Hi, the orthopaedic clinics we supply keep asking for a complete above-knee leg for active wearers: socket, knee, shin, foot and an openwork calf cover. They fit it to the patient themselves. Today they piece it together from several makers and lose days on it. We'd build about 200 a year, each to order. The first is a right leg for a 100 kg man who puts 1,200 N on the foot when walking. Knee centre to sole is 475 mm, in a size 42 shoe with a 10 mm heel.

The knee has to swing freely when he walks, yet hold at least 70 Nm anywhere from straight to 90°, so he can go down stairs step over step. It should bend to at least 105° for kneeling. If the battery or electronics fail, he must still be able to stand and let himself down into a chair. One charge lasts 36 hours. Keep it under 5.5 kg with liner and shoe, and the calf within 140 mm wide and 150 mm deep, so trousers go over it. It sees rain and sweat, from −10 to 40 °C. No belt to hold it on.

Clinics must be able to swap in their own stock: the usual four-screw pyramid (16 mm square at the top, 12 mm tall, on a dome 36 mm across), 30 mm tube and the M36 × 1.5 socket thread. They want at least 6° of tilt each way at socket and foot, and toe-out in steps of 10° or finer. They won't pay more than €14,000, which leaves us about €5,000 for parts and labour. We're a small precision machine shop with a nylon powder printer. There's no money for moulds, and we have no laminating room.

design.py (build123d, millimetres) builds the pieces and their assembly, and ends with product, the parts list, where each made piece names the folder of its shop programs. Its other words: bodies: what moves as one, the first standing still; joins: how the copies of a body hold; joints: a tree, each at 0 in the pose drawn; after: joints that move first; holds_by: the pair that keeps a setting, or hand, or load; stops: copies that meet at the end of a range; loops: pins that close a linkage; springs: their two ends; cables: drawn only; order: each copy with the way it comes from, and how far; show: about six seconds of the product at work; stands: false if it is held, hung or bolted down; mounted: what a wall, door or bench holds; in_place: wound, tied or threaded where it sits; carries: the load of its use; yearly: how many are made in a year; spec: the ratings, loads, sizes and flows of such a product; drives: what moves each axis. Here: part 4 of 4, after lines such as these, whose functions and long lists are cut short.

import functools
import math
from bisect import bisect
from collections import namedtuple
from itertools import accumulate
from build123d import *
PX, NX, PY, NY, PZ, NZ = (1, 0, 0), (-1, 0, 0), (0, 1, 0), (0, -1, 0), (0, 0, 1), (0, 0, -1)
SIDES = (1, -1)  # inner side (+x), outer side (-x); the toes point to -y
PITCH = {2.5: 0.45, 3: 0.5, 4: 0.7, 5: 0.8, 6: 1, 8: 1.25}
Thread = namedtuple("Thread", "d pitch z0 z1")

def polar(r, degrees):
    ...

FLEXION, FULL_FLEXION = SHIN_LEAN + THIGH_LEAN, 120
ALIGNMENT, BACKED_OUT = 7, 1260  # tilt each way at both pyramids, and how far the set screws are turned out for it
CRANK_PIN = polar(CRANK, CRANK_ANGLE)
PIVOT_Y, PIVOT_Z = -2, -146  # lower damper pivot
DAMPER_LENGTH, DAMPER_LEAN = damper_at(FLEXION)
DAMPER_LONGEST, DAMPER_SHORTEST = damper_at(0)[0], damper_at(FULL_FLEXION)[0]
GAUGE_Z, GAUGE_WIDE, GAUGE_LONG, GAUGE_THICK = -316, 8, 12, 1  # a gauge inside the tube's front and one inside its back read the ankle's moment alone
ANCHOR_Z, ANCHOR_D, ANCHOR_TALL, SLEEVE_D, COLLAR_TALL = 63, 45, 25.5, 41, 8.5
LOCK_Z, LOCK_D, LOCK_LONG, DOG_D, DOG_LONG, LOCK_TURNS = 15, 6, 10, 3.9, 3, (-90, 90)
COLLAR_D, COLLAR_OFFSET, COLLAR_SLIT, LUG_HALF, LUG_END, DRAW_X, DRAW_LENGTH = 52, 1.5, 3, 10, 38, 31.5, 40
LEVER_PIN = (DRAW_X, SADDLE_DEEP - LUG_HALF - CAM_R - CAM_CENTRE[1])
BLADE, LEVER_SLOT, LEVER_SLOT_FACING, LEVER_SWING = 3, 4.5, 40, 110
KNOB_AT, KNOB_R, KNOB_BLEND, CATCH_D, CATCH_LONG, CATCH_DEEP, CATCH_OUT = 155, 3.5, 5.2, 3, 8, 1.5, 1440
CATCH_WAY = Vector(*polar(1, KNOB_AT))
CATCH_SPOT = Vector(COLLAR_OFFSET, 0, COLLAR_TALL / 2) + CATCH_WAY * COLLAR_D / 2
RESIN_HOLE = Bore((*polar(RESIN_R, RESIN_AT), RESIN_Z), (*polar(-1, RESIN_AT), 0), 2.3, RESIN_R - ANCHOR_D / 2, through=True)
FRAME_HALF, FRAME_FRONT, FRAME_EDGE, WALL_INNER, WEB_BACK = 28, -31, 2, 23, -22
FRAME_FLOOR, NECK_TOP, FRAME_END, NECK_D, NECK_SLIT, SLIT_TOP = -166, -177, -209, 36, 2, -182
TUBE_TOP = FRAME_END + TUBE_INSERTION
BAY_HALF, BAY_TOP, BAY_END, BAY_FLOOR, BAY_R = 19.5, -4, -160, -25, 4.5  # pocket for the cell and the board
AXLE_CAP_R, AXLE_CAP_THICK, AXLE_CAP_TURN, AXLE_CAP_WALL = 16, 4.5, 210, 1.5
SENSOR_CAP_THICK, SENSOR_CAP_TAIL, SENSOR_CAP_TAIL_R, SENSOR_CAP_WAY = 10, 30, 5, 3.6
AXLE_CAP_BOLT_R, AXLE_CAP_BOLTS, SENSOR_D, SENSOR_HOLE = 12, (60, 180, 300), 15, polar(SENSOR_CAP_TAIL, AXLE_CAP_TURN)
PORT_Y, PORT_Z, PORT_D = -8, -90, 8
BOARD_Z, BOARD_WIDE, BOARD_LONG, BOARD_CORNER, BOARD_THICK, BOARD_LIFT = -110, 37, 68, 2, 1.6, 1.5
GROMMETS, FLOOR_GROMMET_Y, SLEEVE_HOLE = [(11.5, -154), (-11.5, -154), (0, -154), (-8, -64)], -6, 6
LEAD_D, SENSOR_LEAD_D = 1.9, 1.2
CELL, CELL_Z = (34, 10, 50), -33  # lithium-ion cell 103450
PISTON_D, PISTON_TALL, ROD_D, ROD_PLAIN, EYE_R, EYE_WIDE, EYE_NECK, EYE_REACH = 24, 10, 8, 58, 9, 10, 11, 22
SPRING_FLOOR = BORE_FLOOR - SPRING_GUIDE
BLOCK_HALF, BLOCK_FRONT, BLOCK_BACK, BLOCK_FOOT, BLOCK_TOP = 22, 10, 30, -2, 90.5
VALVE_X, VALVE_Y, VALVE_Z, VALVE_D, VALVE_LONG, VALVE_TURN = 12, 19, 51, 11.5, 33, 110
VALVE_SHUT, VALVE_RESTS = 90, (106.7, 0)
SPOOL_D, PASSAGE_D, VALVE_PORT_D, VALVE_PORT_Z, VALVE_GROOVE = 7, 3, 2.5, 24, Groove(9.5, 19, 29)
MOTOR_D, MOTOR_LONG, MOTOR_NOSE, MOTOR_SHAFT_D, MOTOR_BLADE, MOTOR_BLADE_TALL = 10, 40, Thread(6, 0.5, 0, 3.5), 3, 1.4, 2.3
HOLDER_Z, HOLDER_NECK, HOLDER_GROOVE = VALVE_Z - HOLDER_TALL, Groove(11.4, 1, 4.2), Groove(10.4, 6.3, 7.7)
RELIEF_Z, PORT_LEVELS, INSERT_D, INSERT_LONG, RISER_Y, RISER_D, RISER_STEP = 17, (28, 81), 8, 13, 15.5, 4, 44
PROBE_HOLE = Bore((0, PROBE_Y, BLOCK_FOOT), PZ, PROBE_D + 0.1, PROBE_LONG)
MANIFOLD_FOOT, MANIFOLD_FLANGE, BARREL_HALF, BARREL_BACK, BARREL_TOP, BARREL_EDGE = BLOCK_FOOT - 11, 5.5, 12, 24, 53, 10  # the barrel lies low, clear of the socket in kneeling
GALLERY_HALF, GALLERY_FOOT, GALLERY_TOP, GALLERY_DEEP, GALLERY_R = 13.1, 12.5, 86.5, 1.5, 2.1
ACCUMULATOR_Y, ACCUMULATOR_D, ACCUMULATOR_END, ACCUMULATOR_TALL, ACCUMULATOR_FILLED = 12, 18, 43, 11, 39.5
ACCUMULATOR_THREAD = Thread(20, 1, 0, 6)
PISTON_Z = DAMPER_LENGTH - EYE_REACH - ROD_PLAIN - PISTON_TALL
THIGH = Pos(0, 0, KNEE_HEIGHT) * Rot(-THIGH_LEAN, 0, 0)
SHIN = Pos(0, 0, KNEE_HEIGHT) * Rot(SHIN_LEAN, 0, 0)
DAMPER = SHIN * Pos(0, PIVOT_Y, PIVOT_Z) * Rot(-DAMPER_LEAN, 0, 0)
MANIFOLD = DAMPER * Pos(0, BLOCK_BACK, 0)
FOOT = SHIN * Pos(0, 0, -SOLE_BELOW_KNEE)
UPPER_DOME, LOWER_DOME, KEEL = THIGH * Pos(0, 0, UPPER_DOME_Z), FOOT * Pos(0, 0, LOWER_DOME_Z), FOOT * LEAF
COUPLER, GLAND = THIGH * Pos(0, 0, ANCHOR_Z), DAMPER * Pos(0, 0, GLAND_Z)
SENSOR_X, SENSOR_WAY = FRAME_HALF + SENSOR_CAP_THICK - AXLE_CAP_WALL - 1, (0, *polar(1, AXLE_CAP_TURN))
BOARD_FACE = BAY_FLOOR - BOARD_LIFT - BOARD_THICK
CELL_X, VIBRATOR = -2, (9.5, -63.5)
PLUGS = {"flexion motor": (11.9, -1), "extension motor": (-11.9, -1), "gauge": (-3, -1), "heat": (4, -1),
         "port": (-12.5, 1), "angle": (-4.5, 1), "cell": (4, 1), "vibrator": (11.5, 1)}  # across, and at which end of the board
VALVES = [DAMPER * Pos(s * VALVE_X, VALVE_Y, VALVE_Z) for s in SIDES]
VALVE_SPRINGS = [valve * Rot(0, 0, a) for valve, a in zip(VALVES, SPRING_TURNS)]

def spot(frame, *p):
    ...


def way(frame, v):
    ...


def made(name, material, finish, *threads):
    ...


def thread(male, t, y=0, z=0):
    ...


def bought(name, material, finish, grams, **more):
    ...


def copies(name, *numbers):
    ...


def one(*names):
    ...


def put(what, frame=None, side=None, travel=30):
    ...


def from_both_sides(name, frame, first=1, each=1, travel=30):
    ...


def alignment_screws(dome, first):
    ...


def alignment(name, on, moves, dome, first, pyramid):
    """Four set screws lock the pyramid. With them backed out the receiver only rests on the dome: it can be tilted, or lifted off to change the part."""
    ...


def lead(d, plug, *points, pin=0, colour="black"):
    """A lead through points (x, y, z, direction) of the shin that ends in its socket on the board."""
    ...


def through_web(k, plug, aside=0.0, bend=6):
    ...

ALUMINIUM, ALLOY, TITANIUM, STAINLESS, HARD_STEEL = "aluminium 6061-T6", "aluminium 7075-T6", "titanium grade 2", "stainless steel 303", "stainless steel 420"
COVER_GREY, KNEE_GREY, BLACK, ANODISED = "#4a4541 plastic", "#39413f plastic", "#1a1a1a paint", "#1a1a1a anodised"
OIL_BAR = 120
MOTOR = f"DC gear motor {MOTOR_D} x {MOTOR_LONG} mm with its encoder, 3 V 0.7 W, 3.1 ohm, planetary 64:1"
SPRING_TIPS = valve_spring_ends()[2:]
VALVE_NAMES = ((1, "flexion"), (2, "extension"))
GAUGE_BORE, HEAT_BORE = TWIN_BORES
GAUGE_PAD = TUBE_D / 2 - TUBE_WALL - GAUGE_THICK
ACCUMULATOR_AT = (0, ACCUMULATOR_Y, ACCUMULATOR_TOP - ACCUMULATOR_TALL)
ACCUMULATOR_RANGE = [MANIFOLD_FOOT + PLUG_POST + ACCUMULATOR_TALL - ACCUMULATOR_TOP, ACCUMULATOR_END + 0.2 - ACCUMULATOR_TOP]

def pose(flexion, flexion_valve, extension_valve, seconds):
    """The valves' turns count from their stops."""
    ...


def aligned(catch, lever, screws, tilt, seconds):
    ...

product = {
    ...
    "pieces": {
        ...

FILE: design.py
        **made("Inner bracket", "PA12", COVER_GREY),
        **made("Outer bracket", "PA12", COVER_GREY),
        **made("Tube mount", "PA12", COVER_GREY),
        "Shoe": bought("laced leather sneaker, right, size 42", "leather", "#f0f0ee plastic", 400),
        "Forefoot leaf": bought("keel spring for a prosthetic foot, carbon laminate, split toe, size 26, for 100 kg", "carbon fibre laminate", BLACK, 100),
        "Heel leaf": bought("heel spring for a prosthetic foot, carbon laminate, size 26, for 100 kg", "carbon fibre laminate", BLACK, 53),
        "Foot shell": bought("cosmetic foot shell, right, size 26", "TPU", "#d9ab86 plastic", 175),
        "Liner": bought("silicone transfemoral seal-in liner with three sealing lips, 3 mm", "silicone", "#9a9a98 plastic", 420),
        "Air valve": bought("one-way socket air valve 16 mm", "ABS", "black plastic", 6),
        "Main bearing": bought("flanged plain bush ISO 3547 12 x 14 x 9, PTFE-lined stainless steel", "stainless steel 316", "stainless steel", 4),
        "Pivot bearing": bought("flanged plain bush ISO 3547 10 x 12 x 17, PTFE-lined stainless steel", "stainless steel 316", "stainless steel", 5.5),
        "Eye bearing": bought("plain bush ISO 3547 10 x 12 x 10, PTFE-lined stainless steel", "stainless steel 316", "stainless steel", 2.5),
        "Roller pin": bought("dowel pin ISO 8734 6 x 50, m6, hardened stainless", HARD_STEEL, "stainless steel", 11),
        "Stop pin": bought("slotted spring pin ISO 8752 2 x 8, stainless", "stainless spring steel 301", "stainless steel", 0.12),
        "Lock screw": bought("dog-point set screw ISO 4028 M6 x 10, 45H, zinc flake", "alloy steel 42CrMo4", "zinc steel", 1.5, threads=[thread(True, Thread(LOCK_D, PITCH[LOCK_D], DOG_LONG - LOCK_LONG, 0))]),
        "Rod seal": bought("rod seal 8 x 13 x 4", "rubber NBR", "blue plastic", 0.4),
        "Wiper": bought("metal-cased rod wiper 8 x 13 x 3.5", "rubber NBR", "blue plastic", 0.4),
        "Piston seal": bought("piston seal 24 x 19.5 x 3, PTFE face on a nitrile ring", "rubber NBR", "black rubber", 0.8),
        "Guide strip": bought("piston guide strip 2.5 x 1.5, filled PTFE", "PTFE", "dark grey plastic", 0.7, flexible=True),
        "Gland O-ring": {"bought": "ORING 21.5x1.5", "material": "rubber NBR"},
        "Accumulator O-ring": {"bought": "ORING 15.5x1.5", "material": "rubber NBR"},
        "Holder O-ring": {"bought": "ORING 10x1", "material": "rubber NBR"},
        "Shaft O-ring": {"bought": "ORING 3x1", "material": "rubber NBR"},
        "Gallery O-ring": bought("O-ring 64 x 1.5", "rubber NBR", "black rubber", 0.45),
        "Feed plug": bought("expander sealing plug 4 x 4, stainless, 450 bar", STAINLESS, "stainless steel", 0.35),
        "Riser plug": bought("expander sealing plug 5 x 5, stainless, 450 bar", STAINLESS, "stainless steel", 0.7),
        "Bleed seal": bought("copper sealing washer 3 x 6 x 1", "copper", "copper", 0.2),
        "Fill seal": bought("copper sealing washer 4 x 7.5 x 1", "copper", "copper", 0.3),
        "Check valve": bought("insert check valve 8 mm, 280 bar, 5 l/min at 1.5 bar", STAINLESS, "stainless steel", 3),
        "Relief valve": bought(f"insert pressure relief valve 8 mm, set to {OIL_BAR} bar, 4 l/min", STAINLESS, "stainless steel", 3),
        "Valve motor": bought(MOTOR, STAINLESS, "stainless steel", 15, threads=[thread(True, MOTOR_NOSE)]),
        "Valve motor shaft": bought(MOTOR, STAINLESS, "stainless steel", 1),
        "Angle sensor": bought("magnetic angle sensor AS5600 on a coated 15 mm carrier, 3.3 V", "FR4", "green", 1),
        "Angle magnet": bought("diametric magnet 6 x 2.5", "steel", "nickel", 0.5),
        "Strain gauge": bought("sealed half-bridge strain gauge 1 kOhm", "PET", "#b8742a plastic", 0.2),
        "Oil thermistor": bought("NTC thermistor probe 10 kOhm in a sealed 3 x 10 sleeve, -40 to 150 C", STAINLESS, "stainless steel", 0.4),
        "Cell": bought("lithium-ion cell 103450, 3.7 V 1800 mAh, with protection and thermistor", "aluminium", "#2f5fa8 plastic", 36),
        "Vibrator": bought("coin vibration motor 8 x 3, 3 V 0.2 W", "steel", "steel", 0.8),
        "Charge port": bought("sealed magnetic USB socket 8 mm, 5 V 1 A", "PBT-GF30", "black plastic", 1.5),
        "Grommet": bought("slit push-in rubber grommet 8 x 1.6 for a 3 mm wall", "rubber NBR", "black rubber", 0.4),
        "Twin grommet": bought("slit push-in rubber grommet 8 with two bores, for a 3 mm wall", "rubber NBR", "black rubber", 0.4),
        "Cable bush": bought("slit rubber cable bush 6 x 1 x 8.5", "rubber NBR", "black rubber", 0.3),
        "Motor bush": bought("slit rubber cable bush 13 x 1.6 x 3.5", "rubber NBR", "black rubber", 0.5),
        "Vent membrane": bought("self-adhesive acoustic vent membrane 7 mm, waterproof ePTFE on polyester cloth", "fabric", "black plastic", 0.01),
        "Board spacer": bought("nylon spacer 5 x 2.7 x 1.5", "PA6", "white plastic", 0.05),
        "Cover magnet": {"bought": "MAGNET 5x3"},
        "Cover insert": {"bought": "INSERT M4x8"},
        "Mount insert": {"bought": "INSERT M4x6"},
        "Draw rod": {"bought": f"ROD M4x{DRAW_LENGTH}", "finish": "stainless steel"},
        **{name: {"bought": size, "finish": "stainless steel"} for name, size in {
            "Thumb nut": "DIN466 M4", "Socket screw": "ISO10642 M6x30", "Pin cap screw": "ISO10642 M4x16", "Axle screw": "ISO4026 M4x6", "Axle cap screw": "ISO10642 M2.5x10", "Sensor cap screw": "ISO10642 M2.5x16",
            "Board screw": "ISO4762 M2.5x6", "Crank screw": "ISO4026 M4x4", "Holder screw": "ISO4026 M3x4", "Bleed screw": "ISO7380 M3x5", "Lever catch": "ISO4026 M3x8", "Neck screw": "TAPPING 2.9x6.5",
            "Accumulator screw": "ISO4762 M3x10", "Fill screw": "ISO7380 M4x6", "Clamp screw": "ISO4762 M5x16", "Block bolt": "ISO10642 M8x20", "Heel bolt": "ISO10642 M6x25",
            "Heel washer": "ISO7089 M6", "Heel nut": "ISO7040 M6", "Bracket screw": "ISO7380 M4x10", "Mount screw": "ISO4762 M4x16"}.items()},
        **{name: {"bought": size, "finish": "blackened steel"} for name, size in {"Alignment screw": "ISO4026 M8x16", "Housing screw": "ISO7380 M3x8", "Cover screw": "ISO4762 M4x20"}.items()},
    },
    "bodies": {
        "socket": one("Socket"),
        "lever": one("Coupler lever"),
        "lever catch": one("Lever catch"),
        **{f"{name} screw {k + 1}": [f"Alignment screw-{first + k}"] for name, first in (("socket", 1), ("foot", 5)) for k in range(4)},
        "head": [*one("Knee head", "Pyramid", "Knee cap", "Cross pin", "Roller pin", "Roller sleeve", "Crank pin", "Crank screw", "Knee axle", "Axle screw", "Magnet carrier", "Angle magnet"),
                 *(c for name in ("Pin cap", "Pin cap screw", "Stop roller") for c in copies(name, 1, 2))],
        "shin": [*one("Knee frame", "Axle cap", "Sensor cap", "Angle sensor", "Vent membrane", "Pivot pin", "Main board", "Cell", "Vibrator", "Charge port", "Cable bush", "Twin grommet", "Housing gasket", "Front housing", "Badge", "Tube clamp", "Tube", "Lower receiver",
                      "Cover front", "Cover back", "Inner bracket", "Outer bracket", "Tube mount", "Mount screw", "Mount insert"),
                 *(c for name in ("Main bearing", "Flexion pad", "Strain gauge", "Clamp screw") for c in copies(name, 1, 2)),
                 *(c for name in ("Board spacer", "Board screw", "Bracket screw", "Cover insert", "Cover screw", "Grommet") for c in copies(name, 1, 2, 3, 4)),
                 *copies("Pin cap", 3, 4), *copies("Pin cap screw", 3, 4), *copies("Axle cap screw", 1, 2, 3), *copies("Sensor cap screw", 1, 2, 3), *copies("Housing screw", *range(1, 7)), *copies("Cover magnet", *range(1, 9))],
        "cylinder": [*one("Cylinder", "Extension spring", "Gland", "Guide bush", "Rod seal", "Wiper", "Gland O-ring", "Relief valve", "Gallery O-ring", "Accumulator housing", "Accumulator spring", "Accumulator plug",
                          "Fill seal", "Fill screw", "Bleed seal", "Bleed screw", "Oil thermistor"),
                     *(c for name in ("Pivot bearing", "Pivot spacer", "Check valve", "Valve sleeve", "Valve spring", "Valve motor", "Motor holder", "Holder O-ring", "Shaft O-ring", "Holder screw", "Motor bush") for c in copies(name, 1, 2)),
                     "Riser plug-1", *copies("Feed plug", 1, 2), *copies("Accumulator screw", *range(1, 7))],
        "rod": one("Piston rod", "Piston", "Piston seal", "Guide strip", "Rod eye", "Eye bearing"),
        **{f"{name} spool": [f"Valve spool-{n}", f"Stop pin-{n}", f"Valve motor shaft-{n}"] for n, name in VALVE_NAMES},
        "accumulator piston": one("Accumulator piston", "Accumulator O-ring"),
        "foot": [*one("Foot block", "Forefoot leaf", "Heel leaf", "Heel pad", "Foot shell", "Shoe"), *(c for name in ("Block bolt", "Heel bolt", "Heel washer", "Heel nut") for c in copies(name, 1, 2))],
    },
    # The heel bolts have lock nuts; the cam's pull holds the thumb nut; the lock screws hold the connector, which is greased so that the toe-out can be set; every other thread in metal takes threadlocker, which also seals the socket screws, the board screws and the piston.
    "joins": [
        *([c, "Socket-1", "glue"] for c in (*one("Socket plate", "Anchor"), *copies("Socket spacer", 1, 2, 3, 4))),  # bedded in epoxy, which fills the print's play and keeps the suction
        *([c, "Knee head-1", "glue"] for c in one("Pyramid", "Roller pin")),  # retaining compound in their light press fits
        ["Cell-1", "Knee frame-1", "glue"],  # on stretch-release tape
        ["Liner-1", "Socket-1", "press"],  # its lips are squeezed against the wall, and the air valve keeps the suction below them
        *([f"{a}-1", f"{b}-1", "glue"] for a, b in (("Air valve", "Socket"), ("Knee cap", "Knee head"), ("Magnet carrier", "Knee axle"), ("Angle magnet", "Magnet carrier"), ("Vibrator", "Knee frame"),
                                                     ("Charge port", "Knee frame"), ("Badge", "Front housing"), ("Draw rod", "Lever barrel"), ("Lower receiver", "Tube"), ("Heel pad", "Heel leaf"),
                                                     ("Angle sensor", "Sensor cap"), ("Vent membrane", "Front housing"), ("Oil thermistor", "Cylinder"))),
        ["Foot shell-1", "Heel leaf-1", "snap"],
        *([f"{a}-{n}", f"{b}-1", "glue"] for a, b in (("Flexion pad", "Knee frame"), ("Strain gauge", "Tube")) for n in (1, 2)),
        *([f"Cover magnet-{k + 1}", "Cover front-1" if k < 4 else "Cover back-1", "glue"] for k in range(8)),
        *([f"{a}-1", f"{b}-1", "press"] for a, b in (("Pyramid", "Knee head"), ("Roller pin", "Knee head"), ("Relief valve", "Cylinder"), ("Guide bush", "Gland"), ("Wiper", "Gland"), ("Eye bearing", "Rod eye"),
                                                      ("Cable bush", "Knee frame"))),
        *([f"{a}-{n}", f"{b}-1", "press"] for a, b in (("Main bearing", "Knee frame"), ("Pivot bearing", "Cylinder"), ("Check valve", "Cylinder"), ("Valve sleeve", "Cylinder"), ("Motor bush", "Cylinder")) for n in (1, 2)),
        *([f"Stop roller-{n}", "Roller sleeve-1", "press"] for n in (1, 2)),
        *([f"Stop pin-{n}", f"Valve spool-{n}", "press"] for n in (1, 2)), *([c, "Cylinder-1", "press"] for c in ("Riser plug-1", *copies("Feed plug", 1, 2))),
        ["Mount insert-1", "Tube mount-1", "press"], *([c, "Cover front-1", "press"] for c in copies("Cover insert", 1, 2, 3, 4)),  # knurled and melted in
        *([f"{a}-1", f"{b}-1", "clamp"] for a, b in (("Coupler collar", "Anchor"), ("Tube clamp", "Knee frame"), ("Knee frame", "Tube"), ("Tube mount", "Tube"))),
    ],
    "joints": [
        {"name": "coupler lever", "type": "hinge", "on": "socket", "moves": "lever", "at": spot(COUPLER, *LEVER_PIN, COLLAR_TALL / 2), "axis": way(THIGH, PZ), "range": [0, LEVER_SWING],
         "after": {"lever catch": CATCH_OUT}, "holds_by": one("Coupler lever", "Coupler collar")},
        {"name": "lever catch", "type": "screw", "on": "lever", "moves": "lever catch", "at": spot(COUPLER, *CATCH_SPOT), "axis": way(COUPLER, CATCH_WAY), "pitch": PITCH[CATCH_D], "range": [0, CATCH_OUT]},
        *alignment("socket", "socket", "head", UPPER_DOME, 1, "Pyramid-1"),
        # The hip swings the leg and the damper brakes it: at the relief valve's 120 bar the 24 mm piston holds 106 Nm straight, 136 Nm at 40 degrees, 117 Nm at 70 and 81 Nm at 90.
        {"name": "knee", "type": "hinge", "on": "head", "moves": "shin", "at": spot(SHIN, 0, 0, 0), "axis": PX, "range": [-FLEXION, FULL_FLEXION - FLEXION], "holds_by": "load"},
        {"name": "damper pivot", "type": "hinge", "on": "shin", "moves": "cylinder", "at": spot(DAMPER, 0, 0, 0), "axis": PX},
        {"name": "piston", "type": "slide", "on": "cylinder", "moves": "rod", "at": spot(DAMPER, 0, 0, PISTON_Z), "axis": way(DAMPER, PZ), "range": [DAMPER_SHORTEST - DAMPER_LENGTH, DAMPER_LONGEST - DAMPER_LENGTH]},
        # From its stop the flexion valve first shuts, at 17 degrees, and then opens; the extension valve shuts at 90.
        *({"name": f"{name} valve", "type": "hinge", "on": "cylinder", "moves": f"{name} spool", "at": spot(VALVES[n - 1], 0, 0, VALVE_PORT_Z), "axis": way(DAMPER, NZ), "range": [0, VALVE_TURN]} for n, name in VALVE_NAMES),
        {"name": "accumulator", "type": "slide", "on": "cylinder", "moves": "accumulator piston", "at": spot(MANIFOLD, *ACCUMULATOR_AT), "axis": way(DAMPER, PZ), "range": ACCUMULATOR_RANGE, "holds_by": "load"},
        *alignment("foot", "shin", "foot", LOWER_DOME, 5, "Foot block-1"),
    ],
    "loops": [{"between": ["rod", "head"], "at": spot(THIGH, 0, *CRANK_PIN), "axis": PX}],
    "stops": [
        {"joint": "knee", "at": -FLEXION, "between": one("Stop roller", "Knee frame")},
        {"joint": "knee", "at": FULL_FLEXION - FLEXION, "between": one("Flexion pad", "Knee head")},
        *({"joint": f"{name} valve", "at": at, "between": [f"Stop pin-{n}", f"Valve sleeve-{n}"]} for n, name in VALVE_NAMES for at in (0, VALVE_TURN)),
        {"joint": "coupler lever", "at": 0, "between": one("Coupler lever", "Coupler collar")},
        {"joint": "coupler lever", "at": LEVER_SWING, "between": one("Coupler lever", "Draw rod")},
        {"joint": "accumulator", "at": ACCUMULATOR_RANGE[0], "between": one("Accumulator piston", "Accumulator plug")},
        {"joint": "accumulator", "at": ACCUMULATOR_RANGE[1], "between": one("Accumulator piston", "Accumulator housing")},
    ],
    "springs": [
        {"copy": "Extension spring-1", "from": ["cylinder", spot(DAMPER, 0, 0, SPRING_FLOOR)], "to": ["rod", spot(DAMPER, 0, 0, PISTON_Z)]},
        {"copy": "Accumulator spring-1", "from": ["cylinder", spot(MANIFOLD, 0, ACCUMULATOR_Y, MANIFOLD_FOOT + ACCUMULATOR_THREAD.z1)], "to": ["accumulator piston", spot(MANIFOLD, *ACCUMULATOR_AT)]},
        *({"copy": f"Valve spring-{n}", "from": ["cylinder", spot(VALVE_SPRINGS[n - 1], *SPRING_TIPS[1])], "to": [f"{name} spool", spot(VALVE_SPRINGS[n - 1], *SPRING_TIPS[0])]} for n, name in VALVE_NAMES),
    ],
    # The motor gives 0.92 mNm for good, 2 mNm stalled at 0.9 A and 12,700 rpm free; through 64:1 at 70% the flexion valve goes from swing to stance in 30 ms. Spring, seal and flow ask for 35 mNm at most.
    "drives": [{"joint": f"{name} valve", "by": [f"Valve motor-{n}", f"Valve motor shaft-{n}"], "rated": 0.04, "peak": 0.09, "speed": 1150} for n, name in VALVE_NAMES],
    # Rails: VBUS, 5 V 0.3 A, from the charge port to the charger. VBAT, 3.7 V 2 A at peak, from the cell through a 2.5 A fuse to three regulators and the vibrator.
    #   VFLEX and VEXT, 3 V 1 A each, switched, to the motor bridges.
    #   +3V3, 40 mA, from the regulator to processor, radio, inertial sensor, beeper, bridge amplifier, gauge, angle sensor and motor encoders. On average 47 mA in all, with the valves held against their springs: 38 hours on a charge.
    # Flexion and extension motor (0.9 A stalled) with their encoders: a bridge of four 4 A transistors, every gate on its own pin, and a six-core lead each, to J2 and J3.
    # Strain gauges: one bridge on the INA333, by a four-core lead up the tube to J4. Charge port: MCP73831 and the processor's USB, four cores to J5. Angle sensor: I2C, four cores to J6.
    # Cell: two wires for each pole and one for its thermistor, by which the processor stops the charger, to J1. Vibrator: low-side switch with a diode, two cores to J7.
    # Oil thermistor: two cores to J8. From 65 C beeper and vibrator warn the wearer; from 80 C the valves stay on their stops, which slows the descent, until the damper has cooled.
    # There is no stop button and no fan. A watchdog resets the processor if its beat stops for 10 to 30 ms. On a fault, a reset or a flat cell resistors hold all gates off and the motors coast:
    #   in 0.13 s the springs throttle the flexion valve and open the extension valve, so the knee straightens, bears weight and yields slowly for sitting. The encoders take their zero there at each start, and whenever a valve comes back to its stop.
    "cables": [
        *(lead(LEAD_D, plug, *(["cylinder", spot(DAMPER, s * VALVE_X, VALVE_Y, z), way(DAMPER, NZ)] for z in (HOLDER_Z - MOTOR_LONG, BLOCK_FOOT - 1)), (GROMMETS[k][0], PIVOT_Y, FRAME_FLOOR + 5, NY), *through_web(k, plug))
          for k, (s, plug) in enumerate(zip(SIDES, ("flexion motor", "extension motor")))),
        lead(LEAD_D, "gauge", (0, -GAUGE_PAD, GAUGE_Z + GAUGE_LONG, PZ), (0, FLOOR_GROMMET_Y, TUBE_TOP - 20, PZ), (0, FLOOR_GROMMET_Y, FRAME_FLOOR + 1, PZ), *through_web(2, "gauge", GAUGE_BORE)),
        lead(SENSOR_LEAD_D, "heat", ["cylinder", spot(DAMPER, *PROBE_HOLE.at), way(DAMPER, NZ)], (PLUGS["heat"][0], PIVOT_Y, FRAME_FLOOR + 5, NY), *through_web(2, "heat", HEAT_BORE)),
        {"d": SENSOR_LEAD_D, "finish": "black plastic", "through": [["shin", spot(SHIN, 0, s * GAUGE_PAD, GAUGE_Z), way(SHIN, (0, 0, -s))] for s in SIDES]},
        lead(LEAD_D, "port", (4 - FRAME_HALF, PORT_Y, PORT_Z, PX), (-19.2, PORT_Y, PORT_Z + 6, PZ), (-17, -14.5, GROMMETS[3][1] - 4, (0.6, -0.4, 1)), *through_web(3, "port")),
        lead(SENSOR_LEAD_D, "angle", (SENSOR_X, *polar(SENSOR_D / 2, AXLE_CAP_TURN), SENSOR_WAY), (SENSOR_X - 1, *polar(SENSOR_CAP_TAIL - 5.5, AXLE_CAP_TURN), SENSOR_WAY),
             (FRAME_HALF + 1, *SENSOR_HOLE, NX), (BAY_HALF, *SENSOR_HOLE, NX), (15.7, SENSOR_HOLE[0], SENSOR_HOLE[1] - 4, NZ), (15.7, -33, -57, NZ), (10, -34, -63, NX), (1, -34, -63, NX), (PLUGS["angle"][0], -32.5, -69, (0, 0.4, -1))),
        *(lead(0.9, "cell", (PLUGS["cell"][0] + pin, BOARD_FACE - 1.5, CELL_Z - CELL[2] / 2, NZ), pin=pin, colour=colour) for pin, colour in ((2, "red"), (1, "red"), (0, "black"), (-1, "black"), (-2, "yellow"))),
        lead(1.2, "vibrator", (VIBRATOR[0], BAY_FLOOR - 2, VIBRATOR[1] - 4, NZ), (PLUGS["vibrator"][0], BOARD_FACE - 1.5, BOARD_Z + BOARD_LONG / 2, NZ)),
    ],
    "order": [
        {"group": "gland", "steps": [put("Gland-1"), put("Rod seal-1", DAMPER, NZ), put("Guide bush-1", DAMPER, NZ), put("Wiper-1", DAMPER, PZ), put("Gland O-ring-1", DAMPER, NZ)]},
        {"group": "piston", "steps": [put("Piston-1"), put("Piston seal-1", DAMPER, PZ), {**put("Guide strip-1"), "in_place": "wound"}]},
        {"group": "rod", "steps": [put("Piston rod-1"), put("@piston", DAMPER, NZ), put("@gland", DAMPER, PZ, 60), put("Rod eye-1", DAMPER, PZ), put("Eye bearing-1", DAMPER, PX)]},
        *({"group": f"valve {n}", "steps": [put(f"Valve spool-{n}"), put(f"Valve spring-{n}", DAMPER, NZ), put(f"Valve sleeve-{n}", DAMPER, PZ, 35), put(f"Stop pin-{n}", DAMPER, PX)]} for n in (1, 2)),
        *({"group": f"motor {n}", "steps": [put(f"Motor holder-{n}"), put(f"Holder O-ring-{n}", DAMPER, PZ), put([f"Valve motor-{n}", f"Valve motor shaft-{n}"], DAMPER, NZ), put(f"Shaft O-ring-{n}", DAMPER, PZ)]} for n in (1, 2)),
        {"group": "accumulator piston", "steps": [put("Accumulator piston-1"), put("Accumulator O-ring-1", DAMPER, NZ)]},
        {"group": "accumulator", "steps": [put("Accumulator housing-1"), put("@accumulator piston", DAMPER, NZ, 60), put("Accumulator spring-1", DAMPER, NZ, 50), put("Accumulator plug-1", DAMPER, NZ),
                                           put("Gallery O-ring-1", DAMPER, NY)]},
        {"group": "damper", "steps": [put("Cylinder-1"), put("Riser plug-1", DAMPER, NZ), *from_both_sides("Feed plug", DAMPER), *from_both_sides("Pivot spacer", DAMPER), *from_both_sides("Pivot bearing", DAMPER),
                                      put([*copies("Check valve", 1, 2), "Relief valve-1"], DAMPER, PY), put("Oil thermistor-1", DAMPER, NZ), put("Extension spring-1", DAMPER, PZ, 100), put("@rod", DAMPER, PZ, 60),
                                      *(put(f"@{name} {n}", DAMPER, NZ, 100) for name in ("valve", "motor") for n in (1, 2)), *from_both_sides("Holder screw", DAMPER), put(copies("Motor bush", 1, 2), DAMPER, NZ),
                                      put("@accumulator", DAMPER, PY), put(copies("Accumulator screw", *range(1, 7)), DAMPER, PY),
                                      put("Fill seal-1", DAMPER, PZ), put("Fill screw-1", DAMPER, PZ), put("Bleed seal-1", DAMPER, PY), put("Bleed screw-1", DAMPER, PY)]},
        {"group": "rollers", "steps": [put("Roller sleeve-1"), *from_both_sides("Stop roller", THIGH)]},
        {"group": "head", "steps": [put("Knee head-1"), put("Pyramid-1", THIGH, PZ), put("Cross pin-1", THIGH, PX, 60), *from_both_sides("Pin cap", THIGH), *from_both_sides("Pin cap screw", THIGH), put("Knee cap-1", THIGH, NY),
                                    put("@rollers", THIGH, NY), put("Roller pin-1", THIGH, PX, 60)]},
        {"group": "sensor cap", "steps": [put("Sensor cap-1"), put("Angle sensor-1", SHIN, NX)]},
        {"group": "housing", "steps": [put("Front housing-1"), put(one("Vent membrane", "Housing gasket"), SHIN, PY), put("Badge-1", SHIN, NY)]},
        {"group": "foot", "steps": [put("Foot block-1"), put("Forefoot leaf-1", KEEL, NZ), put(copies("Block bolt", 1, 2), KEEL, NZ),
                                    put("Heel pad-1", KEEL, NZ), put("Heel leaf-1", KEEL, NZ), put(copies("Heel bolt", 1, 2), KEEL, NZ), put(copies("Heel washer", 1, 2), KEEL, PZ), put(copies("Heel nut", 1, 2), KEEL, PZ),
                                    put("Foot shell-1", FOOT, NZ, 90)]},
        {"group": "pylon", "steps": [put("Tube-1"), put(copies("Strain gauge", 1, 2), SHIN, NZ, 70), put("Lower receiver-1", SHIN, NZ, 45), put("Tube mount-1", SHIN, PZ, 80), put("Mount insert-1", SHIN, NX), put("Mount screw-1", SHIN, PX)]},
        {"group": "socket", "steps": [put("Anchor-1"), put("Socket-1", THIGH, PZ), put(copies("Socket spacer", 1, 2, 3, 4), THIGH, PZ, 270), put("Socket plate-1", THIGH, PZ, 260), put(copies("Socket screw", 1, 2, 3, 4), THIGH, PZ, 270), put("Air valve-1", THIGH, PX),
                                      put("Neck screw-1", THIGH, -Vector(RESIN_HOLE.along)), put("Coupler collar-1", THIGH, NZ), put("Upper receiver-1", THIGH, NZ), *(put(f"Lock screw-{n}", THIGH, (*polar(1, a), 0)) for n, a in enumerate(LOCK_TURNS, 1)),
                                      put("Coupler lever-1", THIGH, (-0.5, -1, 0), 60), put("Lever barrel-1", THIGH, NZ), put("Draw rod-1", THIGH, PY, 45), put("Thumb nut-1", THIGH, PY), put("Lever catch-1", THIGH, CATCH_WAY)]},
        {"group": "cover front", "steps": [put("Cover front-1"), put(copies("Cover insert", 1, 2, 3, 4), SHIN, PY), put(copies("Cover magnet", 1, 2, 3, 4), SHIN, PY)]},
        {"group": "cover back", "steps": [put("Cover back-1"), put(copies("Cover magnet", 5, 6, 7, 8), SHIN, NY)]},
        put("Knee frame-1"), *(put(f"Main bearing-{n}", SHIN, (-s, 0, 0), 12) for n, s in enumerate(SIDES, 1)), put(copies("Flexion pad", 1, 2), SHIN, PY), put("Charge port-1", SHIN, NX),
        put("Tube clamp-1", SHIN, NZ, 40), put("@pylon", SHIN, NZ, 50), put(copies("Clamp screw", 1, 2), SHIN, PX), put("Grommet-4", SHIN, PZ),
        put("@head", THIGH, PZ, 60), put("Knee axle-1", SHIN, NX, 70), put("Axle screw-1", THIGH, PY, 40), put("Magnet carrier-1", SHIN, PX), put("Angle magnet-1", SHIN, PX),
        put("Axle cap-1", SHIN, NX), put("Cable bush-1", SHIN, PX), put("@sensor cap", SHIN, PX), put(copies("Axle cap screw", 1, 2, 3), SHIN, NX), put(copies("Sensor cap screw", 1, 2, 3), SHIN, PX),
        put("@damper", SHIN, PY, 80), put("Crank pin-1", SHIN, PX, 60), put("Crank screw-1", THIGH, PY), put("Pivot pin-1", SHIN, PX, 70), *from_both_sides("Pin cap", SHIN, 3), *from_both_sides("Pin cap screw", SHIN, 3),
        put([*copies("Grommet", 1, 2, 3), "Twin grommet-1"], SHIN, NY), put(copies("Board spacer", 1, 2, 3, 4), SHIN, NY), put("Main board-1", SHIN, NY), put(copies("Board screw", 1, 2, 3, 4), SHIN, NY), put(one("Cell", "Vibrator"), SHIN, NY),
        put("@housing", SHIN, NY), put(copies("Housing screw", *range(1, 7)), SHIN, NY),
        put("@foot", SHIN, NZ), *alignment_screws(LOWER_DOME, 5), put("@socket", THIGH, PZ), *alignment_screws(UPPER_DOME, 1),
        put("Inner bracket-1", SHIN, PX), put("Outer bracket-1", SHIN, NX), *from_both_sides("Bracket screw", SHIN, each=2),
        put("@cover front", SHIN, NY, 90), put("@cover back", SHIN, PY, 70), put(copies("Cover screw", 1, 2, 3, 4), SHIN, PY, 60),
        put("Liner-1", THIGH, PZ, 250), put("Shoe-1", FOOT, NZ, 150),
    ],
    "show": [pose(0, 45, 40, 0.6), pose(20, 45, 0, 0.5), pose(3, 110, 0, 0.5), pose(57, 75, 0, 0.7), pose(0, 45, 40, 0.7), pose(0, 20, 90, 0.2), pose(0, 42, 0, 0.2), pose(FULL_FLEXION, 42, 0, 1.2), pose(FLEXION, 0, 0, 0.8),
             aligned(CATCH_OUT, 0, 0, 0, 0.2), *(aligned(CATCH_OUT, LEVER_SWING, BACKED_OUT, tilt, 0.3) for tilt in (0, 4, 0)), aligned(CATCH_OUT, 0, 0, 0, 0.3), aligned(0, 0, 0, 0, 0.2)],
    "stands": False,
    "mounted": ["Socket-1"],  # worn on the thigh
    "carries": [{"on": ["Shoe-1"], "newtons": 1200, "way": way(SHIN, PZ)}],  # a wearer of 100 kg, walking
    "spec": {"grams": 4600, "volts": 3.7, "run_hours": 36,
             "loads": [{"in": "Cylinder-1", "bar": OIL_BAR}],
             "flows": [{"of": "oil", "bar": OIL_BAR, "in": spot(DAMPER, 0, -ROD_D / 2 - 3, z), "out": spot(MANIFOLD, 0, GALLERY_DEEP / 2, (GALLERY_FOOT + GALLERY_TOP) / 2), "open": {f"{name} valve": turn}, "shut": {f"{name} valve": abs(turn - VALVE_SHUT)}, "bore": 2}
                       for name, z, turn in zip(("flexion", "extension"), PORT_LEVELS, VALVE_RESTS)]},
}
